We need a small AC servo motor for people who build robot joints and machine axes. They buy a motor, bolt it to their own plate or gearbox, and plug it into an amplifier that stands in a cabinet. It has to give 200 W at 3,000 rpm: 0.637 N m all day, 1.96 N m in bursts, 4,500 rpm at most. The amplifier feeds 200 V three-phase and gives 2.5 A continuous and 7.5 A peak. It wants 2,000 lines a turn with an index, plus rotor position at power-up, as RS-422 on a 5 V supply. No brake. Cogging should stay under 3% of rated torque.

The front is the standard 80 mm servo face: 80 mm square, 70 h7 pilot 3 mm high, four M6 bolts on a 90 mm circle put in from the motor's side, and a 14 h6 shaft with its tip 30 mm off the face and a 5 x 16 mm keyway. Anything higher than the pilot must stay within 42 mm across and 9 mm off the face. The body may not be wider than the face, nor longer than 85 mm behind it. Both leads leave on one side, where covers may stand out 15 mm; they end in bayonet plugs, shell 10 with 4 contacts and shell 14 with 12. Keep it under 1.6 kg with leads. The shaft sees 196 N sideways, 10 mm from its tip, and 68 N thrust either way; I want 10,000 hours from the bearings with both on at 3,000 rpm.

Air is up to 40 °C, and a typical mounting plate warms about 1 K per watt. IP40, and gearbox grease mustn't get in past the shaft. Insulation distances to IEC 60664-1 for 250 V. If someone rips the power lead out, earth must go last. We'll make about 10,000 a year. We're a components maker with our own lines and toolroom, so tooling is fine where it pays back. It's a mid-priced product: cost matters, but not at the expense of smooth running.

## Design

**What the torque and the shaft loads ask for**

0.637 N m at 3,000 rpm (314 rad/s) is 200 W. With a rotor 40 mm across and 18 mm of active iron, rated torque is 0.637 / 0.020 = 32 N round the rim, spread over 2,260 mm²: 14 kPa, which a closed motor with neodymium magnets can hold.

The side load sets the bearings. Their centres are 39 mm apart, and the 196 N acts 27 mm beyond the front one. That puts 196 x 66 / 39 = 332 N on the front bearing and 136 N on the rear one. Bending is greatest at the front bearing: 196 x 27 = 5,290 N mm, or 16 MPa in a 15 mm shaft. The 14.3 mm circlip groove sees 15 MPa, or about 60 with a notch factor of 4, where C45 endures some 200; bearing bores and the 14 mm shaft end set the diameters, not strength.

**Let the iron be the frame**

One choice is a round stack in an aluminium tube. It works magnetically: a 74 mm stack leaves 5 mm of iron behind slots that end at 32 mm radius. But it adds a machined tube, a shrink fit and another joint for the heat to cross. I leave the tube out. The laminations are 80 mm square with notched corners, and four M4 bolts clamp them between two die-cast A380 brackets. The notches run from the flange to the rear end, so a key reaches the M6 bolts.

**Twelve teeth, eight poles**

Coils that span a whole pole have to cross each other at the ends, which costs length. I put one coil on each of twelve teeth; the coil ends then stand only about 5 mm past the active iron. Each coil has 64 turns of 0.475 mm wire, with four coils in series per phase, in star. That gives about 0.31 N m/A warm. Rated torque needs 0.637 / 0.31 = 2.1 A, about 2.2 A with drag, and I estimate 6.8 A at peak. Line voltage from the magnets at 4,500 rpm is 0.31 / √3 x 471 = 84 V, well under 200 V.

A push-on liner in two halves leaves a seam from wire to iron. I mould PPS-GF40 round the bonded stack instead, 0.95 to 1.06 mm thick in the slots. Six pins in it carry the phase ends to a ring-shaped star board.

Twelve slots and eight poles cog 24 times a turn, every 15°. Two rows of magnets set 7.5° apart oppose each other's main ripple.

**A rotor of repeated pieces**

Each row sits on its own sintered core, and both cores have the same shape. Ribs place the magnets 3.75° off the keyway, and the second core is turned over to give the full 7.5°. At 4,500 rpm a 2.7 g magnet pulls outwards with 0.0027 x 0.018 x 471² = 11 N. Glue holds it, and 0.3 mm of cured glass tape backs the glue without the eddy losses of a metal sleeve. Brass rings close the ends and are drilled for balance.

**Keeping half a millimetre of air**

The taped rotor is 40 mm across in a 41 mm bore. If the tie bolts had to centre the stack, M4 in 4.3 mm holes would let it shift 0.15 mm, almost a third of the gap. So three toothless sheets at each end form a 74 mm register, ground true to the bore, and each bracket has a 73.99 mm spigot. A spring dowel clocks the stack and earths every sheet.

**The front bearing and the pilot**

Pilot and flange could be one casting, with the bearing held by a plate inside. That plate and its screws would then sit among the coil ends, and the bearing would be shut in behind them. I use a separate turned cap of 6061-T6. Its spigot presses into the same bracket bore as the bearing, so pilot and shaft share one centre. It traps the 6002 through a picked shim and carries the lip seal. It costs more than a cast pilot.

A 6001 at the rear slides in its seat under a 50 N wave spring. The spring's rate is 50 / (7.2 - 3.2) = 12.5 N/mm, so 0.25 mm of stack tolerance changes preload by 3 N. Outward thrust at the front is 68 + 50 = 118 N. The equivalent load is 0.56 x 332 + 1.8 x 118 = 398 N; against a catalogue rating of 5.6 kN that is about 15,000 hours at 3,000 rpm.

**Reading lines 0.046 mm apart**

At 14.5 mm radius, 2,000 lines lie 2π x 14.5 / 2,000 = 0.046 mm apart. A magnetic ring that size would have to interpolate; a glass disc carries the lines directly, with index and commutation tracks. A lamp shines through it onto a sensor 0.4 mm away.

Part tolerances would use up much of that gap, so each motor's parts are gauged and a shim is picked under the disc hub. A flat on the shaft clocks the disc to the magnets. The hub is 430 stainless, which grows with heat nearly as glass does.

**Power, signals and earth on one side**

The power cores enter through a notch in the rear bracket that is open towards the stack, so the bracket goes on over wired cores. The earth core has its own screw on a bare seat, with a toothed washer. It lies in a full turn of 4.8 mm radius, 2π x 4.8 = 30 mm of slack, so it should be the last to go taut. A squeezed NBR bush grips each lead.

Among the tightest live wires are the crossovers round the former. Their outside is at 32.9 mm radius and the front bracket's wall is at 35.4 mm there: 2.5 mm.

**Getting 39 W out**

Hot copper gives 3 x 2.2² x 2.2 Ω = 32 W; iron and bearings add an estimated 7 W. On the 1 K/W plate the frame rises 39 K, to about 80 °C. I expect roughly 120 °C in the winding, whose wire is rated for 180 °C.

**What 10,000 a year pays for**

- The brackets and encoder cover are die-cast with draft, and only seats, faces and holes are machined. The lead clamp is cast in zinc.
- A progressive die makes 360,000 toothed sheets a year.
- Rotor cores are pressed and sintered; plastics and lead bushes are moulded; gaskets are die-cut.
- Shaft, cap, balance rings and disc hub are turned.
- Bearings, seal, spring, magnets, disc, lamp, connectors and screws are bought.

**Assembly and service**

The rotor goes into the front bracket, then front bearing, circlip, shim and cap. With the flange down, the stator slides over the rotor on two guide rods. Spring, rear bracket and tie bolts follow, then encoder base, shim, disc and board. The covers then close, and the plugs go on the leads last.

The encoder is reached by taking off one cover, and loops in its cores leave room to unplug it. Replacing the encoder lead means threading it and fitting new contacts.

**Check against the brief**

- Torque, power and speed: sized for, with 2.2 A inside the amplifier's 2.5 A; the estimated 6.8 A is too near its 7.5 A to call until saturation is worked out and tested.
- Encoder signals: 2,000 lines, index, start-up tracks, 5 V; to be tested. Sensor and RS-422 driver aren't in the model yet. Rotor position must share the A, B and Z pairs; the buyer has yet to say whether the amplifier reads that.
- No brake: met.
- Cogging under 3%: to be tested.
- Mounting face and shaft end: met, 70 h7 x 3 pilot, 90 bolt circle, 14 h6 x 30 shaft, 5 x 16 keyway.
- Boss: met, 38 mm across and 7.5 mm off the face (limits 42 and 9).
- Body: met, 80 mm square and 75 mm long (limit 85).
- Side covers: met, 13 mm of 15.
- Leads on one side, with the plugs asked for: met.
- Mass under 1.6 kg: about 1.5 kg from the drawn parts, with leads and plugs; to be weighed.
- Shaft loads: met, about 60 MPa at the circlip groove against 200.
- Bearing life: met by calculation, 15,000 hours against 10,000.
- 40 °C air: frame about 80 °C; winding to be tested.
- IP40 and grease: lip seal, gaskets and lead bushes provided; to be tested.
- Insulation: 2.5 mm at the crossovers, with nothing to spare for 250 V; tolerances must be worked out, voltage test to follow.
- Earth last: slack provided; pull test to follow.
- Cost: not costed, nor is the tools' payback.

Weak spots: gauging every encoder takes labour. The power lead leaves towards the flange and has to turn back within 24 mm, a tight bend for a 7.5 mm lead: at most 20 mm radius where four diameters, 30 mm, are usual. The terminal cover's outlet must turn sideways. There is no temperature sensor, so the amplifier must judge overload from current; the buyer is to confirm that it does.

design.py (build123d, millimetres) builds the pieces and their assembly, and ends with product, the parts list, where each made piece names the folder of its shop programs. Its other words: bodies: what moves as one, the first standing still; joins: how the copies of a body hold; joints: a tree, each at 0 in the pose drawn; flexible: thin and springy; cables: drawn only; order: each copy with the way it comes from, and how far; show: about six seconds of the product at work; in_place: wound, tied or threaded where it sits; yearly: how many are made in a year; spec: the ratings, loads, sizes and flows of such a product; drives: what moves each axis; tools: tool points with their payload. Part 1 of 2:

FILE: design.py
"""AC servo motor: 80 mm frame, 200 W, 200 V, 3000 rpm, with a 2000-line optical encoder and two flying leads."""

import math

from build123d import *


# Frame
FRAME = 80
FLAT = 52  # between two corner notches
NOTCH_R = 6
LOBE_R = 2.5
REAR_Z = 19.5
REAR_L = 18
FRONT_L = 16.5
SHEET = 0.5
END_SHEETS = 3
CORE_SHEETS = 36  # the die gauges the strip, and adds or drops a sheet to hold the stack within 0.25
CORE_L = CORE_SHEETS * SHEET
STACK_Z = REAR_Z + REAR_L
CORE_Z = STACK_Z + END_SHEETS * SHEET
MIDDLE_Z = CORE_Z + CORE_L / 2
FRONT_Z = CORE_Z + CORE_L + END_SHEETS * SHEET
FACE_Z = FRONT_Z + FRONT_L

# Fits and allowances
DRAFT = 1
CORE_DRAFT = 2.5
STOCK = 0.5
CAST_R = 0.8
LEAD_IN = 0.4
SLIP = 0.03
PUNCHED_SLIP = 0.1
GLUED_SLIP = 0.02
LOCATING_SLIP = 0.01
PRESS = 0.05  # H7/u6
H5 = 0.005
K5 = 0.006
H7 = 0.012
PITCH = {2.5: 0.45, 3: 0.5, 4: 0.7}
CLEAR = {3: 3.4, 4: 4.5}
FINE_CLEAR = {3: 3.2, 4: 4.3}

# Standard 80 mm servo flange: pilot 70 h7 x 3, four M6 bolts on a circle of 90, shaft 14 h6 x 30
FLANGE_T = 9.5
FLANGE_CORNER_D = 106
MOUNT_CIRCLE, MOUNT_HOLE = 90, 6.6
MOUNT_SEAT_D, SPOT_FACE = 12.5, 0.2  # for an ISO 7089 M6 washer
PILOT_D, PILOT_H = 70, 3
BOSS_D, BOSS_H = 38, 4.5
OUTPUT_D, OUTPUT_L = 14, 30
NECK_D, NECK_L, NECK_R = 13.5, 2, 0.5
CAP_H = PILOT_H + BOSS_H
TIP_Z = FACE_Z + OUTPUT_L

# Brackets and bearings
REGISTER_D, SPIGOT_H, SPIGOT_WALL, SPIGOT_LEAD = 74, 1.3, 1.3, 0.3
POCKET_D, POCKET_R = REGISTER_D - 2 * SPIGOT_WALL, 1.5
WEB, RIB_T, FRONT_RIB_H, REAR_RIB_H = 4, 3, 4, 2.5
HUB_WALL = 3
TIE_AT = (34.5, 20.5)
TIE_SEAT_D, TIE_SEAT_H, TIE_THREAD = 7.5, 5.5, 9
DOWEL_AT = TIE_AT[::-1]
DOWEL_D, DOWEL_L, DOWEL_WALL, DOWEL_DEPTH = 4, 28, 0.8, 5  # ISO 8752 spring pin
FRONT_BEARING = (15, 20.4, 32, 9)  # 6002: bore, inner ring, outside, width
REAR_BEARING = (12, 17.1, 28, 8)  # 6001
FRONT_BEARING_Z, REAR_BEARING_Z, BALL_D = 63.5, 25, 4.76
SHOULDER_D, SHOULDER_T = 28, 2
REAR_HOLE_D = 20
SEAL_D, SEAL_W, SEAL_SHOULDER_D, SEAL_OVER = 26, 5, 22, 0.25  # shaft seal 15 x 26 x 5
SEAL_TRACK_D = FRONT_BEARING[0] - 0.2  # as lip seals allow, so that the bearing passes over it untouched
CAP_CIRCLE, CAP_THREAD, CAP_BOSS_D, CAP_BOSS_H = 52, 6, 8, 6
CAP_HEAD_D, CAP_SINK_D = 6.72, 6.9  # ISO 10642 M3
CLIP_D, CLIP_T, CLIP_GROOVE = 14.3, 1, 1.1  # DIN 471 for a shaft of 15
WASHER_D, WASHER_BORE, WASHER_T, WASHER_H, WAVES, WASHER_TURNS = 27.5, 22.7, 0.3, 3.2, 3, 3
SHIM_BORE, SHIM_T = 25, 0.3
CLIP_Z = FRONT_BEARING_Z + FRONT_BEARING[3]
CAP_SPIGOT_H = FACE_Z - CLIP_Z - SHIM_T
FRONT_SEAT_Z = FRONT_BEARING_Z - FRONT_Z
FRONT_HUB_Z = FRONT_SEAT_Z - SHOULDER_T
REAR_HUB_Z = REAR_BEARING_Z + REAR_BEARING[3] - REAR_Z
REAR_SEAT_Z = REAR_BEARING_Z - WASHER_H - REAR_Z

# Stator: 12 tooth coils of 64 turns in star, 0.31 N m/A when warm; 0.637 N m at the shaft takes 2.2 A, 1.96 N m takes 6.8 A.
# A phase has 1.6 ohm at 20 C and 2.2 ohm at 120 C. Live metal keeps 2.5 mm from earthed metal, through air and along surfaces (IEC 60664-1, 250 V).
SLOTS, BORE_D, TOOTH_W = 12, 41, 5.5
SLOT_TOP, SLOT_FLOOR, SLOT_MOUTH, SLOT_R = 22, 32, 3.5, 0.75
LINING, LINING_DRAFT = 0.95, 0.7  # the former's wall in the slots
FORMER_D, FORMER_T, FORMER_WALL, FORMER_H = 67, 1.5, 1.1, 8
TAB_H, PIN_TAB_H = 4.5, 6  # the flanges on the tooth tips, front and rear
SLIT_W, SLIT_FLOORS = 4, {"V": 2.8, "U": 4.6, "W": 6.4}  # each phase's height on the former's front wall
PEG_CIRCLE, PEG_D, PEG_POST_D = 64.6, 1.5, 2.2
COIL_IN, WIRE_D = 22.8, 0.475
COIL_GAP = 1.4  # the winding needle's lane between two coils
PIN_R, PIN_D, PIN_L, PIN_DEPTH, PIN_HOLE = 21.7, 0.8, 8, 3.5, 1.1
STAR_BORE, LEAD_PAD_R, LEAD_HOLE = 36, 28, 1.4
PHASE_STARTS = {"U": 240, "V": 270, "W": 300}
PHASE_STEP, PHASE_COILS = 90, 4
SLOT_ANGLE = 360 / SLOTS
LINING_LEAN = CORE_L / 2 * math.tan(math.radians(LINING_DRAFT))
COIL_OUT = SLOT_FLOOR - LINING - LINING_LEAN
BOBBIN_W = TOOTH_W + 2 * (LINING + LINING_LEAN)
BOARD_T = 1.6
STAR_Z = CORE_Z - FORMER_H - BOARD_T

# Rotor
POLES, YOKE_D, YOKE_BORE, MAGNET_T = 8, 33, 16, 3.2
ROW_L = CORE_L / 2
SKEW = 180 / math.lcm(SLOTS, POLES)  # between the two rows of magnets, whose cogging then cancels
POLE_RIB_W, POLE_RIB_H, GLUE = 1.6, 1, 0.05
MAGNET_D = YOKE_D + 2 * MAGNET_T
SLEEVE_T = 0.3
BALANCE_T, BALANCE_LEAD, TRIM_R, TRIM_D, TRIM_DEPTH = 2.5, 1, 15, 2.5, 0.8
KEY_W, KEY_L, KEY_SEAT, KEY_WAY = 5, CORE_L, 3, 2.3  # DIN 6885 A
OUTPUT_KEY_L, OUTPUT_KEY_Z = 16, TIP_Z - 10  # DIN 6885 keyway 5 x 3 for the coupling, on the far side
TAIL_D, TAIL_Z, TAIL_FLAT, TAIL_FLAT_L, TAIL_RELIEF_D = 8, 4, 0.5, 7, 7.5

# Encoder
HUB_D, HUB_FLANGE_D, HUB_Z, HUB_L = 15, 22, 3.5, 10.5
GAP_SHIM_D, GAP_SHIM_T = 14, 0.5  # DIN 988
SET_SCREW_Z, SET_SCREW_L = 6.5, 4  # under the board, where a key reaches it
DISC_D, DISC_BORE, DISC_T, DISC_Z, TRACK_R = 33, 18, 1, 11.5, 14.5
DISC_ROOM = 0.4  # in the disc's bore, for centring and for heat
SENSOR_H, READ_GAP = 0.9, 0.4
BOARD_D, BOARD_FLAT, BOARD_BORE = 58, 48, 17
POST_CIRCLE, POST_D, BOARD_SCREW_HOLE = 48, 6, 2.7
BOARD_DOWELS, BOARD_DOWEL_D, BOARD_DOWEL_L = [(-21, 10), (21, 10)], 3, 16  # ISO 2338
BOARD_DOWEL_HOLE, BOARD_DOWEL_SLOT = 3.05, 3.5
BASE_Z, BASE_T, COLLAR_H, COLLAR_WALL = 15, 2, 6.5, 1.5
LAMP_D, LAMP_LEADS = 4.7, 2.54  # TO-46 can
BOARD_TOP = DISC_Z - READ_GAP - SENSOR_H
BOARD_Z = BOARD_TOP - BOARD_T
TAIL_END = HUB_Z + HUB_L + GAP_SHIM_T

# Shaft, from the encoder end: (diameter, height at which the step ends)
SHAFT_STEPS = [
    (TAIL_D - H5, TAIL_END),
    (11, REAR_BEARING_Z),
    (REAR_BEARING[0] + K5, REAR_BEARING_Z + REAR_BEARING[3]),
    (14.5, CORE_Z - BALANCE_T - LEAD_IN),
    (YOKE_BORE - GLUED_SLIP, CORE_Z + CORE_L + BALANCE_T),
    (19, FRONT_BEARING_Z),
    (FRONT_BEARING[0] + K5, FACE_Z),
    (SEAL_TRACK_D, FACE_Z + CAP_H + LEAD_IN),
    (OUTPUT_D, TIP_Z),
]
SHAFT_SPANS = [(d, start, end) for (d, end), start in zip(SHAFT_STEPS, [TAIL_Z, *(end for _, end in SHAFT_STEPS)])]
NECK_Z = SHAFT_STEPS[-2][1]
GROOVES = [(TAIL_RELIEF_D, TAIL_END - CLIP_GROOVE), (CLIP_D, CLIP_Z)]
KEYWAYS = [(YOKE_BORE, MIDDLE_Z, KEY_L), (OUTPUT_D, OUTPUT_KEY_Z, OUTPUT_KEY_L)]

# Encoder cover and lead clamp
COVER_GASKET_T, COVER_GAP, GASKET_INSET = 1, 0.8, 0.4
COVER_H = REAR_Z - COVER_GAP
COVER_WALL, COVER_BOSS_D, COVER_REGISTER_D, COVER_SPIGOT_H = 2.5, 10.5, 72, 2.4
COVER_REBATE = COVER_SPIGOT_H - COVER_GAP + 0.3  # centres on the bracket's spigot, and clears its end
LAND_D, LAND_HOLE = 6.4, 6.7  # a bare land round each screw seats on the bracket, limits the squeeze and earths the cover
COVER_SEAT_D, COVER_SEAT_H, COVER_THREAD = 7, 9, 6.5
OUTLET_W, OUTLET_H, OUTLET_OUT, OUTLET_Z, OUTLET_R = 28, 13, 4.5, 9, 0.8
CLAMP_H, CLAMP_T, CLAMP_Z = 11, 2.5, 8
CLAMP_SCREWS, CLAMP_HEAD_D, CLAMP_SINK_D = 19, 6, 6.2
WALL_THREAD = 4.4  # blind, for the clamp's and the terminal cover's screws, so that they pass no seal by
SIGNAL_D, CLAMP_HOLE = 5.2, 6
MARKER_D, MARKER_L = 6.4, 10
SIGNAL_BUSH_D, SIGNAL_SEAT_L, SIGNAL_HOLE = 8.5, 4, 7
CLAMP_Y = -FRAME / 2 - OUTLET_OUT
CLAMP_HEAD_Y = CLAMP_Y - CLAMP_T + (CLAMP_SINK_D - CLAMP_HEAD_D) / 2
OUTLET_THROUGH = OUTLET_OUT + COVER_WALL + 1

# Terminal cover, about the line of its screws: half outlines as (across, up)
TERMINAL_Z, TERMINAL_SCREWS = 34.5, 24.4
TERMINAL_PLAN = [(8, -15), (16, -11), (16, 12.5), (12, 15)]
HUMP_FOOT = [(7.5, -14.5), (11.5, -7), (11.5, 22)]
HUMP_TOP = [(7.5, -11.5), (9, -7), (9, 22)]
WING_T, HUMP_H, HUMP_R, TERMINAL_EDGE_R = 3, 12, 2.5, 0.4
TERMINAL_SEAT_D, TERMINAL_SEAT_Z = 6.2, 1.5
ROOM_W, ROOM_FROM, ROOM_TO, ROOM_H = 15.6, -11.5, 12.8, 10.4
FOOT_X, FOOT_TOP, FOOT_H, TERMINAL_GASKET_T = 9.7, 2.8, 1, 1.5
WINDOW_X, WINDOW_W, WINDOW_Z = -3.8, 6.4, 25
EARTH_X, EARTH_Z, EARTH_THREAD, EARTH_SEAT_D = 4.2, 27.5, 7.5, 7
TOOTHED_D, TOOTHED_T, TEETH = 6, 0.4, 8  # DIN 6797 A for M3
LUG_T, LUG_L, LUG_AXIS = 0.6, 6.5, 1.5
PAD_W = 33
POWER_D, POWER_Y, CORE_D = 7.5, -46.5, 1.6
POWER_COLLAR_D, POWER_COLLAR_H = 12, 1.5
NOTCH_W, POWER_BUSH_L, BUSH_OVER = 9.4, 5, 0.3
TERMINAL_Y = -FRAME / 2 - FOOT_H
POWER_Z = TERMINAL_Y - POWER_Y
TERMINAL_TOP = TERMINAL_PLAN[-1][1]
EARTH_SEAT_Y = SPOT_FACE - FRAME / 2
LUG_Y = EARTH_SEAT_Y - TOOTHED_T

# Board connectors, JST GH: (width, depth, height)
SIGNAL_SOCKET, LAMP_SOCKET = (13.25, 4.05, 4.25), (5.75, 4.05, 4.25)
GH_PITCH, THIN_CORE_D = 1.25, 0.8
SOCKET_WALL, SOCKET_MOUTH = 1, BOARD_FLAT / 2 - 1
PLUG_GRIP = 3  # how far a plug stands out of its socket
CONTACT_GRIP = 0.04

# JIS B 1188 screws with captive washers: (head, head height, plain washer, height of both washers)
SEMS = {2.5: (4.5, 1.7, 5, 1.1), 3: (5.5, 2, 6, 1.2)}
BOARD_SCREW, EARTH_SCREW = (2.5, 16), (3, 8)

# Trim Trio bayonet plugs, shells 10 and 14: (coupling ring, backshell, insert) diameters
POWER_PLUG, ENCODER_PLUG = (21.6, 17, 12.5), (30, 24, 19)
RING_L, RING_WALL, BAYONET_AT, BAYONET_ANGLE = 19, 1.5, 5, 118
KNURL_FROM, KNURL_L, KNURL_H, KNURL_TEETH, KNURL_ROWS = 8.5, 7.5, 0.25, 36, 8
RING_STEP, NUT_RIBS, NUT_RIB_R = 0.5, 8, 2
NUT_L, SHELL_L, TAIL_L, NOSE_L = 9.5, 22, 9, 3.5
PLUG_L = RING_L + NUT_L + SHELL_L + TAIL_L


def slope(degrees):
    return math.tan(math.radians(degrees))


def polar(radius, degrees, *z):
    return (radius * math.cos(math.radians(degrees)), radius * math.sin(math.radians(degrees)), *z)


def quartered(x, y):
    """A point and its three copies, a quarter turn apart."""
    return [(x, y), (-y, x), (-x, -y), (y, -x)]


def mirrored(half):
    return half + [(-x, y) for x, y in half[::-1]]


TIES = quartered(*TIE_AT)
COVER_SCREWS = quartered(*DOWEL_AT)
MOUNTS = quartered(*polar(MOUNT_CIRCLE / 2, 45))
CAP_SCREWS = quartered(CAP_CIRCLE / 2, 0)
POSTS = quartered(*polar(POST_CIRCLE / 2, 45))
PEGS = [polar(PEG_CIRCLE / 2, angle) for angle in (90, 210, 330)]
PHASE_ENDS = {phase: (start + (PHASE_COILS - 1) * PHASE_STEP) % 360 for phase, start in PHASE_STARTS.items()}
PIN_ANGLES = [*PHASE_STARTS.values(), *PHASE_ENDS.values()]
PINS = [polar(PIN_R, angle) for angle in PIN_ANGLES]
LEAD_PADS = {phase: polar(LEAD_PAD_R, start) for phase, start in PHASE_STARTS.items()}
UP = (Align.CENTER, Align.CENTER, Align.MIN)
DOWN = (Align.CENTER, Align.CENTER, Align.MAX)
FLIPPED = (180, 0, 0)
FORWARD = (90, 0, 0)


def half_section(points, rounded=(), radius=POCKET_R):
    """A (radius, height) outline to revolve about Z, with the listed corners rounded."""
    with BuildSketch(Plane.XZ) as section:
        Polygon(*points, align=None)
        for corner in rounded:
            fillet(section.vertices().sort_by_distance(points[corner])[0], radius)
    return section.sketch


def frame_outline(inset=0):
    """The square of the frame, notched at the corners for the mounting bolts."""
    with BuildSketch() as outline:
        Rectangle(FRAME - 2 * inset, FLAT - 2 * inset)
        Rectangle(FLAT - 2 * inset, FRAME - 2 * inset)
        fillet(outline.vertices().sort_by_distance((0, 0, 0))[:4], NOTCH_R + inset)
        fillet(outline.vertices().sort_by_distance((0, 0, 0))[-8:], LOBE_R)
    return outline.sketch


def slot_outline():
    """One slot along X, between two parallel-sided teeth."""
    side = [(x, x * slope(SLOT_ANGLE / 2) - TOOTH_W / 2 / math.cos(math.radians(SLOT_ANGLE / 2))) for x in (SLOT_FLOOR, SLOT_TOP)]
    with BuildSketch() as slot:
        Polygon(*side, *[(x, -y) for x, y in side[::-1]], align=None)
        fillet(slot.vertices(), SLOT_R)
    return slot.sketch


def slot_mouth():
    with BuildSketch() as mouth:
        with Locations((SLOT_TOP, 0)):
            RectangleRounded(2 * SLOT_MOUTH, SLOT_MOUTH, SHEET)
    return mouth.sketch


def all_slots():
    with BuildSketch() as slots:
        with PolarLocations(0, SLOTS, SLOT_ANGLE / 2):
            add(slot_outline() + slot_mouth())
    return slots.sketch


def terminal_outline():
    with BuildSketch() as outline:
        Polygon(*mirrored(TERMINAL_PLAN), align=None)
        fillet(outline.vertices(), 1.5)
    return outline.sketch


def encoder_outline():
    with BuildSketch() as outline:
        Circle(BOARD_D / 2)
        Rectangle(BOARD_FLAT, BOARD_FLAT, mode=Mode.INTERSECT)
    return outline.sketch


def drilled_depth(size, thread):
    return thread + 2 * PITCH[size]


def tapped_hole(size, thread):
    """A blind tapped hole that runs down from the origin."""
    with BuildPart() as hole:
        Cylinder(size / 2, thread, align=DOWN)
        Cylinder((size - PITCH[size]) / 2, drilled_depth(size, thread), align=DOWN)
    return hole.part


def core_pin(d, length, tip_radius=0):
    """A tapered pin of the die that runs down from the origin."""
    with BuildPart() as pin:
        Cone(d / 2 - length * slope(CORE_DRAFT), d / 2, length, align=DOWN)
        if tip_radius:
            fillet(pin.edges().group_by(Axis.Z)[0], tip_radius)
    return pin.part


def creases(part):
    """The edges at which two faces meet at an angle."""
    normals = {}
    for face in part.faces():
        for edge in face.edges():
            normals.setdefault(edge, []).append(face.normal_at(edge @ 0.5))
    return ShapeList(edge for edge, pair in normals.items() if pair[0].get_angle(pair[-1]) > 20)


def winding_room(floor, hub_end, hub_d, ribs, rib_h, bosses=()):
    """The room in a bracket for the coil ends, from the stack face up to the web, less the hub, ribs and bosses."""
    mouth, lean = -SPIGOT_H - STOCK, slope(CORE_DRAFT)
    with BuildPart() as room:
        revolve(half_section([(0, mouth), (POCKET_D / 2, mouth), (POCKET_D / 2 - (floor - mouth) * lean, floor),
                              (hub_d / 2 + (floor - hub_end) * lean, floor), (hub_d / 2, hub_end), (0, hub_end)], rounded=(2, 3)), Axis.Z)
        for angle in ribs:
            with BuildSketch(Plane.XY.offset(floor)):
                with PolarLocations((REGISTER_D + hub_d - HUB_WALL) / 4, 1, angle):
                    Rectangle((REGISTER_D - hub_d + HUB_WALL) / 2, RIB_T)
            extrude(amount=-rib_h, taper=CORE_DRAFT, mode=Mode.SUBTRACT)
        for x, y in bosses:
            with Locations((x, y, floor)):
                add(core_pin(CAP_BOSS_D, CAP_BOSS_H), mode=Mode.SUBTRACT)
        fillet(creases(room.part).filter_by_position(Axis.Z, hub_end + 1, floor + 1), CAST_R)
    return room.part


def spigot_profile(d, height):
    """A bracket's turned face at z = 0, and the spigot under it."""
    r = d / 2
    return [(r - SPIGOT_WALL - STOCK, -height), (r - SPIGOT_LEAD, -height), (r, SPIGOT_LEAD - height), (r, 0), (math.hypot(FRAME, FLAT) / 2, 0)]


STACK_SPIGOT = spigot_profile(REGISTER_D - LOCATING_SLIP, SPIGOT_H)
COVER_SPIGOT = spigot_profile(COVER_REGISTER_D - PUNCHED_SLIP, COVER_SPIGOT_H)


def spigot_turning(profile):
    """What the lathe takes off the casting there."""
    (inside, end), (outside, _) = profile[0], profile[-1]
    with BuildPart() as cut:
        revolve(half_section([*profile, (outside, end - 1), (inside, end - 1)]), Axis.Z)
    return cut.part


def front_casting():
    """The front bracket as it leaves the die. The stack face is z = 0."""
    top = FRONT_L + STOCK
    with BuildPart() as casting:
        with BuildSketch(Plane.XY.offset(top)):
            add(frame_outline())
        extrude(amount=-top - STOCK, taper=DRAFT)
        with Locations((0, 0, top)):
            Cylinder(FRAME, FLANGE_T + STOCK, align=DOWN)
        fillet(casting.faces().filter_by(Plane.XY).sort_by(Axis.Z)[1].inner_wires()[0].edges(), 1)
        with BuildSketch(Plane.XY.offset(top)) as flange:
            Rectangle(FRAME, FRAME)
            Circle(FLANGE_CORNER_D / 2, mode=Mode.INTERSECT)
            fillet(flange.vertices(), LOBE_R)
        extrude(amount=-top - STOCK, taper=DRAFT, mode=Mode.INTERSECT)
        add(core_pin(REGISTER_D + 2 * STOCK, SPIGOT_H + STOCK))
        add(winding_room(FRONT_L - WEB, FRONT_HUB_Z, FRONT_BEARING[2] + 2 * HUB_WALL, (0, 90, 180, 270), FRONT_RIB_H, CAP_SCREWS), mode=Mode.SUBTRACT)
        with Locations((0, 0, top)):
            add(core_pin(FRONT_BEARING[2] - STOCK, FRONT_L - FRONT_SEAT_Z, CAST_R), mode=Mode.SUBTRACT)
            add(core_pin(SHOULDER_D, top - FRONT_HUB_Z), mode=Mode.SUBTRACT)
            with Locations(*MOUNTS):
                add(core_pin(MOUNT_HOLE - STOCK, FLANGE_T + STOCK), mode=Mode.SUBTRACT)
        for places, d in ((TIES, 4 - PITCH[4] - 0.1), (COVER_SCREWS, DOWEL_D - LEAD_IN)):
            with Locations(*[Location((x, y, -STOCK), FLIPPED) for x, y in places]):
                add(core_pin(d, drilled_depth(4, TIE_THREAD) + STOCK), mode=Mode.SUBTRACT)
    return casting.part


FRONT_BORE = [((FRONT_BEARING[2] + H7) / 2 + LEAD_IN, FRONT_L), ((FRONT_BEARING[2] + H7) / 2, FRONT_L - LEAD_IN),
              ((FRONT_BEARING[2] + H7) / 2, FRONT_SEAT_Z), (SHOULDER_D / 2, FRONT_SEAT_Z), (SHOULDER_D / 2, FRONT_HUB_Z - 1)]


def make_front_bracket():
    with BuildPart() as bracket:
        add(front_casting())
        split(bisect_by=Plane.XY.offset(FRONT_L), keep=Keep.BOTTOM)
        add(spigot_turning(STACK_SPIGOT), mode=Mode.SUBTRACT)
        revolve(half_section([(0, FRONT_L), *FRONT_BORE, (0, FRONT_BORE[-1][1])]), Axis.Z, mode=Mode.SUBTRACT)
        with Locations((0, 0, FRONT_L)):
            with Locations(*MOUNTS):
                Cylinder(MOUNT_HOLE / 2, FLANGE_T, align=DOWN, mode=Mode.SUBTRACT)
            with Locations(*CAP_SCREWS):
                add(tapped_hole(3, CAP_THREAD), mode=Mode.SUBTRACT)
        with Locations(*MOUNTS):
            Cylinder(MOUNT_SEAT_D / 2, FRONT_L - FLANGE_T + SPOT_FACE, align=UP, mode=Mode.SUBTRACT)
        with Locations(*TIES):
            add(tapped_hole(4, TIE_THREAD), rotation=FLIPPED, mode=Mode.SUBTRACT)
        with Locations(DOWEL_AT):
            Cylinder(DOWEL_D / 2, DOWEL_DEPTH, align=UP, mode=Mode.SUBTRACT)
    return bracket.part


def rear_room():
    with BuildPart() as room:
        with Locations(Location((0, 0, REAR_L), FLIPPED)):
            add(winding_room(REAR_L - WEB, REAR_L - REAR_HUB_Z, REAR_BEARING[2] + 2 * HUB_WALL, (30, 150, 270), REAR_RIB_H))
    return room.part


def rear_casting():
    """The rear bracket as it leaves the die. The encoder face is z = 0."""
    top = REAR_L + STOCK
    with BuildPart() as casting:
        with BuildSketch(Plane.XY.offset(top)):
            add(frame_outline())
        extrude(amount=-top - STOCK, taper=DRAFT)
        with Locations((0, -FRAME / 2, top)):
            Box(PAD_W, WEB, top + STOCK, align=(Align.CENTER, Align.MIN, Align.MAX))
        add(core_pin(COVER_REGISTER_D + STOCK, COVER_SPIGOT_H + STOCK))
        with Locations((0, 0, -COVER_SPIGOT_H - STOCK)):
            add(core_pin(COVER_REGISTER_D - 2 * SPIGOT_WALL, COVER_SPIGOT_H + 2 * STOCK, CAST_R), rotation=FLIPPED, mode=Mode.SUBTRACT)
        with Locations((0, 0, STOCK)):
            add(core_pin(BOARD_D, 2 * STOCK))
        with Locations(Location((0, 0, REAR_L), FLIPPED)):
            add(core_pin(REGISTER_D + 2 * STOCK, SPIGOT_H + STOCK))
        add(rear_room(), mode=Mode.SUBTRACT)
        with Locations((0, 0, REAR_HUB_Z)):
            add(core_pin(REAR_BEARING[2] - STOCK, REAR_HUB_Z - REAR_SEAT_Z - STOCK, CAST_R), mode=Mode.SUBTRACT)
            add(core_pin(REAR_HOLE_D, REAR_HUB_Z + STOCK), mode=Mode.SUBTRACT)
        add(lead_window(), mode=Mode.SUBTRACT)
        with Locations(*[Location((x, y, -STOCK), FLIPPED) for x, y in TIES]):
            add(core_pin(TIE_SEAT_D - STOCK, TIE_SEAT_H), mode=Mode.SUBTRACT)
        with Locations(*[(x, y, top) for x, y in TIES]):
            add(core_pin(CLEAR[4] - 0.2, top + STOCK - TIE_SEAT_H), mode=Mode.SUBTRACT)
        with Locations(*[(x, y, top) for x, y in COVER_SCREWS]):
            add(core_pin(DOWEL_D - LEAD_IN, top - COVER_THREAD), mode=Mode.SUBTRACT)
    return casting.part


def lead_window():
    """The notch in the rear bracket for the three phase cores. It is open to the stack face, so that the bracket goes on over them."""
    floor, top = WINDOW_Z - REAR_Z, REAR_L + SPIGOT_H + STOCK
    spread = WINDOW_W / 2 + (top - floor) * slope(CORE_DRAFT)
    with BuildPart() as window:
        with BuildSketch(Plane.XZ.offset(FRAME / 2)) as section:
            with Locations((WINDOW_X, 0)):
                Polygon(*mirrored([(WINDOW_W / 2, floor), (spread, top)]), align=None)
            fillet(section.vertices().group_by(Axis.Y)[0], CAST_R)
        extrude(amount=(FORMER_D - FRAME) / 2)
    return window.part


REAR_BORE = [((REAR_BEARING[2] + H7) / 2 + LEAD_IN, REAR_HUB_Z), ((REAR_BEARING[2] + H7) / 2, REAR_HUB_Z - LEAD_IN),
             ((REAR_BEARING[2] + H7) / 2, REAR_SEAT_Z), (REAR_HOLE_D / 2, REAR_SEAT_Z), (REAR_HOLE_D / 2, -1 - STOCK)]


def make_rear_bracket():
    with BuildPart() as bracket:
        add(rear_casting())
        add(spigot_turning(COVER_SPIGOT), mode=Mode.SUBTRACT)
        with Locations(Location((0, 0, REAR_L), FLIPPED)):
            add(spigot_turning(STACK_SPIGOT), mode=Mode.SUBTRACT)
        Cylinder(BOARD_D / 2, STOCK, align=DOWN, mode=Mode.SUBTRACT)
        revolve(half_section([(0, REAR_HUB_Z), *REAR_BORE, (0, REAR_BORE[-1][1])]), Axis.Z, mode=Mode.SUBTRACT)
        with Locations(*[Location((x, y, 0), FLIPPED) for x, y in TIES]):
            CounterBoreHole(CLEAR[4] / 2, TIE_SEAT_D / 2, TIE_SEAT_H)
        with Locations(*COVER_SCREWS):
            add(tapped_hole(3, COVER_THREAD), rotation=FLIPPED, mode=Mode.SUBTRACT)
        with Locations(*POSTS):
            Cylinder(2.5 / 2, WEB, align=UP, mode=Mode.SUBTRACT)
        with Locations(*BOARD_DOWELS):
            Cylinder(BOARD_DOWEL_D / 2, WEB, align=UP, mode=Mode.SUBTRACT)
        with Locations((*DOWEL_AT, REAR_L)):
            Cylinder(DOWEL_D / 2, DOWEL_DEPTH, align=DOWN, mode=Mode.SUBTRACT)
        with Locations(Location((0, -FRAME / 2, TERMINAL_Z - REAR_Z), FORWARD)):
            with GridLocations(TERMINAL_SCREWS, 0, 2, 1):
                add(tapped_hole(3, WALL_THREAD), mode=Mode.SUBTRACT)
        with Locations(Location((EARTH_X, -FRAME / 2, EARTH_Z - REAR_Z), FORWARD)):
            CounterBoreHole(3 / 2, EARTH_SEAT_D / 2, SPOT_FACE, depth=EARTH_THREAD)
    return bracket.part


CAP_OUTSIDE = [(BOSS_D / 2 - LEAD_IN, CAP_H), (BOSS_D / 2, CAP_H - LEAD_IN), (BOSS_D / 2, PILOT_H),
               (PILOT_D / 2 - LEAD_IN, PILOT_H), (PILOT_D / 2, PILOT_H - LEAD_IN), (PILOT_D / 2, 0)]
CAP_SPIGOT_D = FRONT_BEARING[2] + H7 + PRESS
CAP_SPIGOT = [(CAP_SPIGOT_D / 2, 0), (CAP_SPIGOT_D / 2, LEAD_IN - CAP_SPIGOT_H), (CAP_SPIGOT_D / 2 - LEAD_IN, -CAP_SPIGOT_H)]
CAP_RECESS = [(SHOULDER_D / 2, -CAP_SPIGOT_H), (SHOULDER_D / 2, CLIP_T), (SEAL_SHOULDER_D / 2, CLIP_T)]
CAP_SEAT = [(SEAL_SHOULDER_D / 2, CAP_H - SEAL_W), (SEAL_D / 2, CAP_H - SEAL_W), (SEAL_D / 2, CAP_H - LEAD_IN), (SEAL_D / 2 + LEAD_IN, CAP_H)]


def make_bearing_cap():
    """Sits in the bearing seat without play, locks the front bearing's outer ring through a shim, and carries the seal and the pilot."""
    with BuildPart() as cap:
        revolve(half_section(CAP_OUTSIDE + CAP_SPIGOT + CAP_RECESS + CAP_SEAT), Axis.Z)
        with Locations(*[(x, y, PILOT_H) for x, y in CAP_SCREWS]):
            CounterSinkHole(CLEAR[3] / 2, CAP_SINK_D / 2, counter_sink_angle=90)
    return cap.part


def lamination_blank():
    with BuildSketch() as blank:
        add(frame_outline())
        with Locations(*TIES):
            Circle(FINE_CLEAR[4] / 2, mode=Mode.SUBTRACT)
        with Locations(DOWEL_AT):
            Circle(DOWEL_D / 2, mode=Mode.SUBTRACT)
    return blank.sketch


def toothed_section():
    with BuildSketch() as section:
        add(lamination_blank())
        Circle(BORE_D / 2, mode=Mode.SUBTRACT)
        add(all_slots(), mode=Mode.SUBTRACT)
    return section.sketch


def make_stator_lamination():
    with BuildPart() as lamination:
        extrude(toothed_section(), SHEET)
    return lamination.part


def make_end_lamination():
    """Toothless: three of these at each end of the stack form the register for a bracket's spigot, which is ground true to the bore."""
    with BuildPart() as lamination:
        with BuildSketch():
            add(lamination_blank())
            Circle(REGISTER_D / 2, mode=Mode.SUBTRACT)
        extrude(amount=SHEET)
    return lamination.part


def bobbin():
    """The skin round one tooth, along X. Its ends are rounded for the wire."""
    end = CORE_L / 2 + FORMER_T
    narrow = BOBBIN_W / 2 - end * slope(LINING_DRAFT)
    with BuildPart() as skin:
        with BuildSketch(Plane.YZ.offset(SLOT_TOP)) as section:
            Polygon(*mirrored([(narrow, -end), (BOBBIN_W / 2, 0), (narrow, end)]), align=None)
            fillet(section.vertices().filter_by(lambda corner: abs(corner.Y) > 1), FORMER_T)
        extrude(amount=SLOT_FLOOR - SLOT_TOP)
    return skin.part


def pin_places():
    """The lower ends of the winding pins, from the middle of the stack."""
    return [(x, y, PIN_DEPTH - PIN_L - PIN_TAB_H - CORE_L / 2) for x, y in PINS]


def make_coil_former():
    """Moulded round the bonded stack, whose middle is z = 0. It lines the slots and their mouths, so that no seam leads from the wire to the iron."""
    face = CORE_L / 2
    end, top, wall = face + FORMER_T, face + FORMER_H, COIL_OUT + LINING_LEAN + FORMER_WALL
    half = [(COIL_OUT + top * slope(LINING_DRAFT), top), (wall, top), (wall + (top - end) * slope(LINING_DRAFT), end), (FORMER_D / 2, end)]
    with BuildPart() as former:
        revolve(half_section([(COIL_OUT, 0), *half, *[(r, -z) for r, z in half[::-1]]]), Axis.Z)
        with PolarLocations(0, SLOTS):
            add(bobbin())
        for height in (face + TAB_H, -face - PIN_TAB_H):
            with BuildSketch():
                RegularPolygon(COIL_IN, SLOTS, major_radius=False, rotation=SLOT_ANGLE / 2)
                Circle(BORE_D / 2 + PUNCHED_SLIP, mode=Mode.SUBTRACT)
                with PolarLocations(SLOT_TOP, SLOTS, SLOT_ANGLE / 2):
                    Rectangle(2 * SLOT_MOUTH, SLOT_MOUTH - 2 * (LINING + LINING_LEAN), mode=Mode.SUBTRACT)
            extrude(amount=height, taper=LINING_DRAFT)
        # The lead-in for the rotor
        with Locations((0, 0, face + TAB_H)):
            Cone(BORE_D / 2, BORE_D / 2 + BALANCE_LEAD, TAB_H - FORMER_T, align=DOWN, mode=Mode.SUBTRACT)
        # A slit behind each coil lets its wire out onto the wall
        for phase, floor in SLIT_FLOORS.items():
            with BuildSketch(Plane.XY.offset(face + floor)):
                with PolarLocations(SLOT_FLOOR, PHASE_COILS, PHASE_STARTS[phase]):
                    Rectangle(SLIT_W, SLIT_W)
            extrude(amount=FORMER_H, taper=-DRAFT, mode=Mode.SUBTRACT)
        with BuildSketch(Plane.XY.offset(-end)):
            with Locations(*PEGS):
                Circle(PEG_POST_D / 2)
        extrude(amount=end - top, taper=LINING_DRAFT)
        with Locations(*[(x, y, -top) for x, y in PEGS]):
            Cylinder(PEG_D / 2, BOARD_T, align=DOWN)
        chamfer(former.edges().group_by(Axis.Z)[0], 0.3)
        extrude(toothed_section(), face, both=True, mode=Mode.SUBTRACT)
        with Locations(*pin_places()):
            Cylinder(PIN_D / 2, PIN_L, align=UP, mode=Mode.SUBTRACT)
    return former.part


def make_winding_pin():
    with BuildPart() as pin:
        Cylinder(PIN_D / 2, PIN_L, align=UP)
        chamfer(pin.edges().group_by(Axis.Z)[0], PIN_D / 4)
    return pin.part


def coil_build(x):
    """How thick the wire lies on a tooth at that distance from the axis."""
    return x * slope(SLOT_ANGLE / 2) - COIL_GAP / 2 - BOBBIN_W / 2


def make_coil():
    length = CORE_L + 2 * FORMER_T
    with BuildPart() as coil:
        for x in (COIL_IN, SLOT_FLOOR):
            with BuildSketch(Plane.YZ.offset(x)):
                RectangleRounded(BOBBIN_W + 2 * coil_build(x), length + 2 * coil_build(x), FORMER_T + coil_build(x))
        loft()
        Cylinder(COIL_OUT, FRAME, mode=Mode.INTERSECT)
        with BuildSketch(Plane.YZ):
            RectangleRounded(BOBBIN_W, length, FORMER_T)
        extrude(amount=FRAME, mode=Mode.SUBTRACT)
    return coil.part


def make_star_board():
    """Lies 2.7 below the coils, with its tracks on the far side."""
    with BuildPart() as board:
        with BuildSketch():
            add(star_outline())
            with Locations(*PINS):
                Circle(PIN_HOLE / 2, mode=Mode.SUBTRACT)
            with Locations(*LEAD_PADS.values()):
                Circle(LEAD_HOLE / 2, mode=Mode.SUBTRACT)
        extrude(amount=BOARD_T)
    return board.part


def star_outline():
    with BuildSketch() as outline:
        Circle(FORMER_D / 2)
        Circle(STAR_BORE / 2, mode=Mode.SUBTRACT)
        with PolarLocations(PEG_CIRCLE / 2 + PEG_D, len(PEGS), 90):
            SlotCenterToCenter(2 * PEG_D, PEG_D + 2 * PUNCHED_SLIP, mode=Mode.SUBTRACT)
    return outline.sketch


def shaft_profile(spans):
    """The steps as (radius, height), with a lead-in on each edge that a part goes on over."""
    radii, points = [0, *(d / 2 for d, _, _ in spans), 0], []
    for (_, start, end), below, r, above in zip(spans, radii, radii[1:], radii[2:]):
        points += [(max(below, r - LEAD_IN), start), (r, start + LEAD_IN)] if below < r else [(r, start)]
        points += [(r, end - LEAD_IN), (max(above, r - LEAD_IN), end)] if above < r else [(r, end)]
    return list(dict.fromkeys((round(r, 4), round(z, 4)) for r, z in points))


def make_shaft():
    """Heights are those of the motor. The seal's track is induction hardened."""
    with BuildPart() as shaft:
        revolve(half_section([(0, TAIL_Z), *shaft_profile(SHAFT_SPANS), (0, TIP_Z)]), Axis.Z)
        for d, z in GROOVES:
            with BuildSketch(Plane.XY.offset(z)):
                Circle(OUTPUT_D)
                Circle(d / 2, mode=Mode.SUBTRACT)
            extrude(amount=CLIP_GROOVE, mode=Mode.SUBTRACT)
        revolve(half_section([(NECK_D / 2, NECK_Z), (NECK_D / 2, NECK_Z + NECK_L), (OUTPUT_D, NECK_Z + NECK_L), (OUTPUT_D, NECK_Z)], rounded=(0, 1), radius=NECK_R),
                Axis.Z, mode=Mode.SUBTRACT)
        for d, z, length in KEYWAYS:
            with BuildSketch(Plane.YZ.offset(d / 2 - KEY_SEAT)):
                with Locations((0, z)):
                    SlotOverall(length, KEY_W, rotation=90)
            extrude(amount=KEY_W, mode=Mode.SUBTRACT)
        with Locations((TAIL_D / 2 - TAIL_FLAT, 0, TAIL_Z)):
            Box(TAIL_D, TAIL_D, TAIL_FLAT_L, align=(Align.MIN, Align.CENTER, Align.MIN), mode=Mode.SUBTRACT)
    return shaft.part


def make_key():
    with BuildPart() as key:
        with BuildSketch(Plane.YZ):
            SlotOverall(KEY_L, KEY_W, rotation=90)
        extrude(amount=KEY_W)
    return key.part


def rotor_compact(bore):
    """A rotor core as it is pressed. Ribs space its magnets half the skew off the keyway, so a second core, turned over, gives the whole skew."""
    with BuildPart() as compact:
        with BuildSketch():
            Circle(YOKE_D / 2)
            with PolarLocations(YOKE_D / 2, POLES, 180 / POLES + SKEW / 2):
                RectangleRounded(2 * POLE_RIB_H, POLE_RIB_W, 0.3)
            Circle(bore / 2, mode=Mode.SUBTRACT)
            RectangleRounded(YOKE_BORE / 2 + KEY_WAY, KEY_W + SLIP, 0.25, align=(Align.MIN, Align.CENTER), mode=Mode.SUBTRACT)
        extrude(amount=ROW_L)
    return compact.part


def make_rotor_core():
    with BuildPart() as core:
        add(rotor_compact(YOKE_BORE))
        with Locations(Location((0, 0, ROW_L)), Location((0, 0, 0), FLIPPED)):
            Cone(YOKE_BORE / 2, YOKE_BORE / 2 + LEAD_IN, LEAD_IN, align=DOWN, mode=Mode.SUBTRACT)
    return core.part


def make_magnet():
    apex = (POLE_RIB_W / 2 + 2 * GLUE) / math.sin(math.pi / POLES)
    x, y = polar(MAGNET_D, 180 / POLES)
    with BuildPart() as magnet:
        with BuildSketch():
            Circle(MAGNET_D / 2)
            Circle(YOKE_D / 2, mode=Mode.SUBTRACT)
            Polygon((apex, 0), (apex + x, -y), (apex + x, y), align=None, mode=Mode.INTERSECT)
        extrude(amount=ROW_L)
    return magnet.part


def ring(outside, bore, height):
    with BuildPart() as plain:
        with BuildSketch():
            Circle(outside / 2)
            Circle(bore / 2, mode=Mode.SUBTRACT)
        extrude(amount=height)
    return plain.part


def make_magnet_sleeve():
    """Two layers of glass tape, wound straight onto the magnets under tension and cured; so it grips whatever their size."""
    return ring(MAGNET_D + 2 * SLEEVE_T, MAGNET_D, CORE_L)


BALANCE_OUTSIDE = [(MAGNET_D / 2 - BALANCE_LEAD, BALANCE_T), (MAGNET_D / 2, BALANCE_T - BALANCE_LEAD), (MAGNET_D / 2, 0)]
BALANCE_BORE = [(YOKE_BORE / 2 + LEAD_IN, 0), (YOKE_BORE / 2, LEAD_IN), (YOKE_BORE / 2, BALANCE_T - LEAD_IN), (YOKE_BORE / 2 + LEAD_IN, BALANCE_T)]


def make_balance_ring():
    """Closes the magnets' ends, and is drilled when the rotor is balanced. The hole drawn is the one that makes up for the room over the key."""
    with BuildPart() as balance:
        revolve(half_section(BALANCE_OUTSIDE + BALANCE_BORE), Axis.Z)
        with Locations((-TRIM_R, 0, BALANCE_T)):
            Hole(TRIM_D / 2, TRIM_DEPTH)
    return balance.part


def outer_ring(bearing):
    # One body with its shields and its row of balls, which runs in the inner ring's groove
    _, inner, outside, width = bearing
    with BuildPart() as race:
        Cylinder(outside / 2, width, align=UP)
        chamfer(race.edges().filter_by(GeomType.CIRCLE), 0.3)
        Hole(inner / 2 + 0.3)
        with Locations((0, 0, width / 2)):
            Torus((bearing[0] + outside) / 4, BALL_D / 2)
    return race.part


def inner_ring(bearing):
    bore, inner, outside, width = bearing
    with BuildPart() as race:
        add(ring(inner, bore, width))
        chamfer(race.edges().filter_by(GeomType.CIRCLE).group_by(SortBy.RADIUS)[0], 0.3)
        with Locations((0, 0, width / 2)):
            Torus((bore + outside) / 4, BALL_D / 2 + SLIP, mode=Mode.SUBTRACT)
    return race.part


def make_front_bearing_outer():
    return outer_ring(FRONT_BEARING)


def make_front_bearing_inner():
    return inner_ring(FRONT_BEARING)


def make_rear_bearing_outer():
    return outer_ring(REAR_BEARING)


def make_rear_bearing_inner():
    return inner_ring(REAR_BEARING)


def make_bearing_shim():
    """Picked from 0.1 to 0.5 thick, so that the cap nips the bearing as it seats on the flange."""
    return ring(FRONT_BEARING[2] - PUNCHED_SLIP, SHIM_BORE, SHIM_T)


def make_wave_washer():
    """As fitted, when it presses with 50 N. It is 7.2 high when free and gives 12 N a millimetre, so the stack's length hardly tells."""
    rise = (WASHER_H + (WASHER_TURNS - 1) * GLUE) / WASHER_TURNS - WASHER_T
    with BuildPart() as washer:
        for turn in range(WASHER_TURNS):
            with BuildLine():
                rims = [Spline([polar(d / 2, angle, rise * math.sin(math.radians(WAVES * angle / 2)) ** 2) for angle in range(0, 360, 10)], periodic=True)
                        for d in (WASHER_BORE + turn * GLUE, WASHER_D - turn * GLUE)]
            with Locations(Location((0, 0, turn * (rise + WASHER_T - GLUE)), (0, 0, turn * 180 / WAVES))):
                add(Solid.extrude(Face.make_surface_from_curves(*rims), (0, 0, WASHER_T)))
    return washer.part


def make_circlip():
    with BuildPart() as clip:
        with BuildSketch():
            with Locations((-0.4, 0)):
                Circle(CLIP_D / 2 + 1.8)
            with Locations((8.8, 2.2), (8.8, -2.2)):
                Circle(1.7)
                Circle(0.85, mode=Mode.SUBTRACT)
            Circle(CLIP_D / 2, mode=Mode.SUBTRACT)
            Rectangle(CLIP_D, 1.2, align=(Align.MIN, Align.CENTER), mode=Mode.SUBTRACT)
        extrude(amount=CLIP_T)
    return clip.part


def make_shaft_seal():
    lip, rim = FRONT_BEARING[0] / 2 - SEAL_OVER, (SEAL_D + SEAL_OVER) / 2
    with BuildPart() as seal:
        revolve(half_section([(rim, 0), (rim, SEAL_W), (rim - 1.5, SEAL_W), (rim - 1.5, 1.3), (lip + 2, 1.3), (lip + 2, SEAL_W - 0.5),
                              (lip + 0.6, SEAL_W - 0.5), (lip, 3.7), (lip, 3.2), (lip + 0.8, 1.3), (lip + 0.8, 0)]), Axis.Z)
    return seal.part


def make_encoder_base():
    """Holds the lamp over the disc, and the board on its posts. The plate's underside is z = 0."""
    collar, lean = REAR_HOLE_D / 2 - PUNCHED_SLIP, COLLAR_H * slope(DRAFT)
    with BuildPart() as base:
        extrude(encoder_outline(), BASE_T)
        for start, end in ((0, BOARD_TOP - BASE_Z), (BASE_T, REAR_Z - BASE_Z)):
            with BuildSketch(Plane.XY.offset(start)):
                with Locations(*POSTS):
                    Circle(POST_D / 2)
            extrude(amount=end - start, taper=DRAFT)
        Cone(collar + lean, collar, COLLAR_H, align=UP)
        chamfer(base.edges().group_by(Axis.Z)[-1], LEAD_IN)
        Cone(collar - COLLAR_WALL + lean, collar - COLLAR_WALL, COLLAR_H, align=UP, mode=Mode.SUBTRACT)
        with Locations(*[(x, y, BOARD_TOP - BASE_Z) for x, y in POSTS]):
            Cone(BOARD_SCREW_HOLE / 2 + (REAR_Z - BOARD_TOP) * slope(DRAFT), BOARD_SCREW_HOLE / 2, REAR_Z - BOARD_TOP, align=UP, mode=Mode.SUBTRACT)
        with Locations((0, TRACK_R)):
            Hole((LAMP_D + PUNCHED_SLIP) / 2)
        with Locations(*BOARD_DOWELS):
            Hole(FINE_CLEAR[BOARD_DOWEL_D] / 2)
    return base.part


def make_encoder_lamp():
    with BuildPart() as lamp:
        Cylinder(LAMP_D / 2, 3.5, align=DOWN)
        fillet(lamp.edges().group_by(Axis.Z)[0], 1.2)
        Cylinder(LAMP_D / 2 + 0.35, 0.3, align=UP)
        with GridLocations(0, LAMP_LEADS, 1, 2):
            Cylinder(0.25, 1.5, align=UP)
    return lamp.part


HUB_PROFILE = [(HUB_D / 2 - LEAD_IN, 0), (HUB_D / 2, LEAD_IN), (HUB_D / 2, DISC_Z - HUB_Z - LEAD_IN),
               ((DISC_BORE - DISC_ROOM) / 2 - LEAD_IN, DISC_Z - HUB_Z - LEAD_IN), ((DISC_BORE - DISC_ROOM) / 2, DISC_Z - HUB_Z),
               ((DISC_BORE - DISC_ROOM) / 2, DISC_Z + DISC_T - HUB_Z), (HUB_FLANGE_D / 2, DISC_Z + DISC_T - HUB_Z)]


def make_disc_hub():
    """Stops on the shaft's shoulder through the gap shim; the flat clocks the disc to the magnets. Its steel grows with heat nearly as the glass does."""
    with BuildPart() as hub:
        revolve(half_section([(0, 0), *HUB_PROFILE, (HUB_FLANGE_D / 2, HUB_L), (0, HUB_L)]), Axis.Z)
        with Locations((0, 0, HUB_L)):
            CounterSinkHole(TAIL_D / 2, TAIL_D / 2 + LEAD_IN, counter_sink_angle=90)
        with Locations(Location((0, 0, SET_SCREW_Z - HUB_Z), (0, 90, 0))):
            Cylinder(3 / 2, HUB_D, align=UP, mode=Mode.SUBTRACT)
    return hub.part


def make_gap_shim():
    """Picked from 0.1 to 0.9 thick, so that the reading gap is right within 0.05."""
    return ring(GAP_SHIM_D, TAIL_D + PUNCHED_SLIP, GAP_SHIM_T)


def make_code_disc():
    return ring(DISC_D, DISC_BORE, DISC_T)


def make_encoder_board():
    with BuildPart() as board:
        with BuildSketch():
            add(encoder_outline())
            Circle(BOARD_BORE / 2, mode=Mode.SUBTRACT)
            with Locations(*POSTS):
                Circle(BOARD_SCREW_HOLE / 2, mode=Mode.SUBTRACT)
            with Locations(BOARD_DOWELS[0]):
                Circle(BOARD_DOWEL_HOLE / 2, mode=Mode.SUBTRACT)
            with Locations(BOARD_DOWELS[1]):
                SlotOverall(BOARD_DOWEL_SLOT, BOARD_DOWEL_HOLE, mode=Mode.SUBTRACT)
        extrude(amount=BOARD_T)
    return board.part


def make_board_dowel():
    with BuildPart() as dowel:
        Cylinder(BOARD_DOWEL_D / 2, BOARD_DOWEL_L, align=UP)
        chamfer(dowel.edges().filter_by(GeomType.CIRCLE), 0.3)
    return dowel.part


def socket(width, depth, height):
    """A side-entry board socket with a key slot; its mouth is at y = 0 and looks along -Y."""
    with BuildPart() as housing:
        Box(width, depth, height, align=(Align.CENTER, Align.MIN, Align.CENTER))
        add(board_plug(width - CONTACT_GRIP, depth, height - CONTACT_GRIP), mode=Mode.SUBTRACT)
    return housing.part


def board_plug(width, depth, height):
    """The keyed plug for a socket of that size."""
    with BuildPart() as housing:
        with BuildSketch(Plane.XZ.offset(PLUG_GRIP)):
            Rectangle(width - 2 * SOCKET_WALL, height - 2 * SOCKET_WALL)
            with Locations((width / 8, height / 2 - SOCKET_WALL)):
                Rectangle(width / 6, SOCKET_WALL)
        extrude(amount=SOCKET_WALL - depth - PLUG_GRIP)
    return housing.part


def make_signal_socket():
    return socket(*SIGNAL_SOCKET)


def make_signal_plug():
    return board_plug(*SIGNAL_SOCKET)


def make_lamp_socket():
    return socket(*LAMP_SOCKET)


def make_lamp_plug():
    return board_plug(*LAMP_SOCKET)


def cover_room():
    """The inside of the encoder cover, between its four screw bosses."""
    top = COVER_H + STOCK
    with BuildPart() as room:
        with BuildSketch(Plane.XY.offset(top)) as plan:
            add(frame_outline(COVER_WALL))
            with PolarLocations(0, 4):
                with Locations((DOWEL_AT[0] - COVER_BOSS_D / 2, DOWEL_AT[1] - COVER_BOSS_D / 2)):
                    RectangleRounded(2 * COVER_BOSS_D, 2 * COVER_BOSS_D, COVER_BOSS_D / 2, align=Align.MIN, mode=Mode.SUBTRACT)
            corners = quartered(DOWEL_AT[0] - COVER_BOSS_D / 2, FRAME / 2 - COVER_WALL) + quartered(FLAT / 2 - COVER_WALL, DOWEL_AT[1] - COVER_BOSS_D / 2)
            fillet([plan.vertices().sort_by_distance(corner)[0] for corner in corners], POCKET_R)
        extrude(amount=COVER_WALL - top, taper=2 * DRAFT)
        fillet(room.edges().group_by(Axis.Z)[0], CAST_R)
    return room.part

def cover_casting():
    """The encoder cover as it leaves the die."""
    top = COVER_H + STOCK
    with BuildPart() as casting:
        with BuildSketch(Plane.XY.offset(top)):
            add(frame_outline())
        extrude(amount=-top, taper=DRAFT)
        fillet(casting.edges().group_by(Axis.Z)[0], 1)
        with BuildSketch(Plane.XZ.offset(FRAME / 2 - 1)):
            with Locations((0, OUTLET_Z)):
                RectangleRounded(OUTLET_W + STOCK, OUTLET_H + STOCK, 1.3)
        extrude(amount=OUTLET_OUT + 1, taper=CORE_DRAFT)
        fillet([edge for face in casting.faces() for wire in face.inner_wires() for edge in wire.edges()], 0.6)
        fillet(casting.faces().sort_by(Axis.Y)[0].edges(), OUTLET_R)
        add(cover_room(), mode=Mode.SUBTRACT)
        with Locations(*COVER_SCREWS):
            with Locations((0, 0, top)):
                add(core_pin(LAND_D + 2 * STOCK, COVER_GAP), rotation=FLIPPED)
            add(core_pin(COVER_SEAT_D, COVER_SEAT_H), rotation=FLIPPED, mode=Mode.SUBTRACT)
            with Locations((0, 0, COVER_SEAT_H)):
                add(core_pin(CLEAR[3] - 0.1, top + COVER_GAP - COVER_SEAT_H), rotation=FLIPPED, mode=Mode.SUBTRACT)
    return casting.part


def make_encoder_cover():
    with BuildPart() as cover:
        add(cover_casting())
        split(bisect_by=Plane.XY.offset(COVER_H), keep=Keep.BOTTOM)
        with Locations((0, 0, COVER_H)):
            Cylinder(COVER_REGISTER_D / 2, COVER_REBATE, align=DOWN, mode=Mode.SUBTRACT)
            with Locations(*COVER_SCREWS):
                Cylinder(LAND_D / 2, COVER_GAP, align=UP)
        with Locations(*COVER_SCREWS):
            Hole(CLEAR[3] / 2)
        with Locations(Location((0, CLAMP_Y, CLAMP_Z), FORWARD)):
            CounterBoreHole(SIGNAL_HOLE / 2, SIGNAL_BUSH_D / 2, SIGNAL_SEAT_L, depth=OUTLET_THROUGH)
            with GridLocations(CLAMP_SCREWS, 0, 2, 1):
                add(tapped_hole(3, WALL_THREAD), mode=Mode.SUBTRACT)
    return cover.part


def make_cover_gasket():
    with BuildPart() as gasket:
        with BuildSketch():
            add(frame_outline(GASKET_INSET))
            Circle(COVER_REGISTER_D / 2, mode=Mode.SUBTRACT)
            with Locations(*COVER_SCREWS):
                Circle(LAND_HOLE / 2, mode=Mode.SUBTRACT)
        extrude(amount=COVER_GASKET_T)
    return gasket.part


def make_lead_clamp():
    """Presses the bush into its seat, so that it closes on the encoder lead."""
    with BuildPart() as clamp:
        with BuildSketch():
            RectangleRounded(OUTLET_W, CLAMP_H, 1)
        extrude(amount=CLAMP_T, taper=2 * DRAFT)
        fillet(clamp.edges().group_by(Axis.Z)[-1], OUTLET_R)
        with Locations((0, 0, CLAMP_T)):
            add(core_pin(CLAMP_HOLE, CLAMP_T), mode=Mode.SUBTRACT)
            with GridLocations(CLAMP_SCREWS, 0, 2, 1):
                CounterSinkHole(CLEAR[3] / 2, CLAMP_SINK_D / 2, counter_sink_angle=90)
    return clamp.part


def make_signal_bush():
    """As moulded: its head is 15% longer than its seat, and its neck lines the hole in the wall."""
    with BuildPart() as bush:
        Cylinder(SIGNAL_BUSH_D / 2, 1.15 * SIGNAL_SEAT_L, align=UP)
        Cylinder(SIGNAL_HOLE / 2, OUTLET_THROUGH - SIGNAL_SEAT_L, align=DOWN)
        Hole(SIGNAL_D / 2)
    return bush.part


def terminal_room(over=0):
    with BuildPart() as room:
        for z, width, start, end in ((-FOOT_H - over, ROOM_W, ROOM_FROM, ROOM_TO), (ROOM_H + over, ROOM_W - 1.2, ROOM_FROM + 2.5, ROOM_TO - 0.2)):
            with BuildSketch(Plane.XY.offset(z)):
                Polygon(*mirrored([(width / 2 + over, start), (width / 2 + over, end)]), align=None)
        loft(ruled=True)
        fillet(room.edges() - room.edges().group_by(Axis.Z)[0], 1 + over)
    return room.part


def arch(width, start, end):
    """An arch over the power lead, with leaning flanks that reach down to the motor's side."""
    x, y = polar(width / 2, CORE_DRAFT)
    foot = -FOOT_H - BUSH_OVER
    spread = x + (POWER_Z + y - foot) * slope(CORE_DRAFT)
    with BuildPart() as body:
        with BuildSketch(Plane.XZ.offset(-end)):
            with BuildLine():
                Polyline((x, POWER_Z + y), (spread, foot), (-spread, foot), (-x, POWER_Z + y))
                ThreePointArc((-x, POWER_Z + y), (0, POWER_Z + width / 2), (x, POWER_Z + y))
            make_face()
        extrude(amount=end - start)
    return body.part


def bush_notch():
    return arch(NOTCH_W, ROOM_TO - POWER_BUSH_L, TERMINAL_TOP + POWER_COLLAR_H)


def make_terminal_cover():
    """Goes on last, over the wired lead and its bush, and stands on a foot round each screw. Z points away from the motor and Y along its shaft."""
    with BuildPart() as cover:
        for z, half in ((WING_T, HUMP_FOOT), (HUMP_H, HUMP_TOP)):
            with BuildSketch(Plane.XY.offset(z)):
                Polygon(*mirrored(half), align=None)
        loft(ruled=True)
        fillet(cover.edges() - cover.edges().group_by(Axis.Z)[0], HUMP_R)
        Box(FRAME, FRAME, WING_T, align=UP)
        fillet(cover.faces().filter_by(Plane.XY).sort_by(Axis.Z)[1].inner_wires()[0].edges(), HUMP_R)
        extrude(terminal_outline(), HUMP_H + 1, taper=DRAFT, mode=Mode.INTERSECT)
        fillet(creases(cover.part).filter_by_position(Axis.Z, 1, HUMP_H + 1), TERMINAL_EDGE_R)
        with BuildSketch() as feet:
            add(terminal_outline())
            Rectangle(2 * FOOT_X, FRAME, mode=Mode.SUBTRACT)
            split(bisect_by=Plane.XZ.offset(-FOOT_TOP))
            fillet(feet.vertices().filter_by(lambda corner: math.isclose(abs(corner.X), FOOT_X) or math.isclose(corner.Y, FOOT_TOP)), CAST_R)
        extrude(amount=-FOOT_H)
        add(terminal_room(), mode=Mode.SUBTRACT)
        with Locations((0, 0, HUMP_H)):
            with GridLocations(TERMINAL_SCREWS, 0, 2, 1):
                depth = HUMP_H - TERMINAL_SEAT_Z
                Cone(TERMINAL_SEAT_D / 2 - depth * slope(DRAFT), TERMINAL_SEAT_D / 2, depth, align=DOWN, mode=Mode.SUBTRACT)
                Hole(CLEAR[3] / 2)
        add(bush_notch(), mode=Mode.SUBTRACT)
    return cover.part


def make_terminal_gasket():
    """Runs inside the cover's feet, which leave two thirds of its thickness, and ends against the bush."""
    (x0, y0), (x1, y1), *upper = TERMINAL_PLAN
    end = NOTCH_W / 2 + BUSH_OVER
    with BuildPart() as gasket:
        with BuildSketch() as band:
            Polygon(*mirrored([(x0, y0), (FOOT_X, y0 + (FOOT_X - x0) * (y1 - y0) / (x1 - x0)), (FOOT_X, FOOT_TOP), (x1, FOOT_TOP), *upper,
                               (end, TERMINAL_TOP), (end, ROOM_TO), (ROOM_W / 2, ROOM_TO), (ROOM_W / 2, ROOM_FROM)]), align=None)
            fillet(band.vertices(), CAST_R)
        extrude(amount=TERMINAL_GASKET_T)
    return gasket.part


def lead_bore():
    with BuildPart() as bore:
        with Locations(Location((0, ROOM_TO, POWER_Z), FORWARD)):
            Cylinder(POWER_D / 2, FRAME)
    return bore.part


def make_power_bush():
    """As moulded, oversize all round: the cover closes it on the lead, and the cover's wall lies in its groove against pull, push and twist."""
    with BuildPart() as bush:
        add(terminal_room(BUSH_OVER))
        split(bisect_by=Plane.XZ.offset(POWER_BUSH_L - ROOM_TO), keep=Keep.BOTTOM)
        add(arch(NOTCH_W + 2 * BUSH_OVER, ROOM_TO - POWER_BUSH_L, TERMINAL_TOP))
        add(arch(POWER_COLLAR_D, TERMINAL_TOP, TERMINAL_TOP + POWER_COLLAR_H))
        fillet(bush.edges().group_by(Axis.Y)[-1].sort_by(Axis.Z)[1:], LEAD_IN)
        add(lead_bore(), mode=Mode.SUBTRACT)
    return bush.part


def make_earth_lug():
    with BuildPart() as lug:
        with BuildSketch():
            Circle(2.75)
            Rectangle(2.8, LUG_L, align=(Align.CENTER, Align.MIN))
            Circle(1.6, mode=Mode.SUBTRACT)
        extrude(amount=LUG_T)
        with Locations(Location((0, LUG_L, LUG_AXIS), FORWARD)):
            add(ring(2.6, CORE_D, 3))
    return lug.part


def make_earth_washer():
    """Lies between the lug and the bare seat, and bites through the aluminium's oxide. It is drawn pressed flat."""
    with BuildPart() as washer:
        with BuildSketch():
            Circle(TOOTHED_D / 2)
            Circle(FINE_CLEAR[3] / 2, mode=Mode.SUBTRACT)
            with PolarLocations(TOOTHED_D / 2, TEETH):
                Rectangle(1.4, 0.9, mode=Mode.SUBTRACT)
        extrude(amount=TOOTHED_T)
    return washer.part
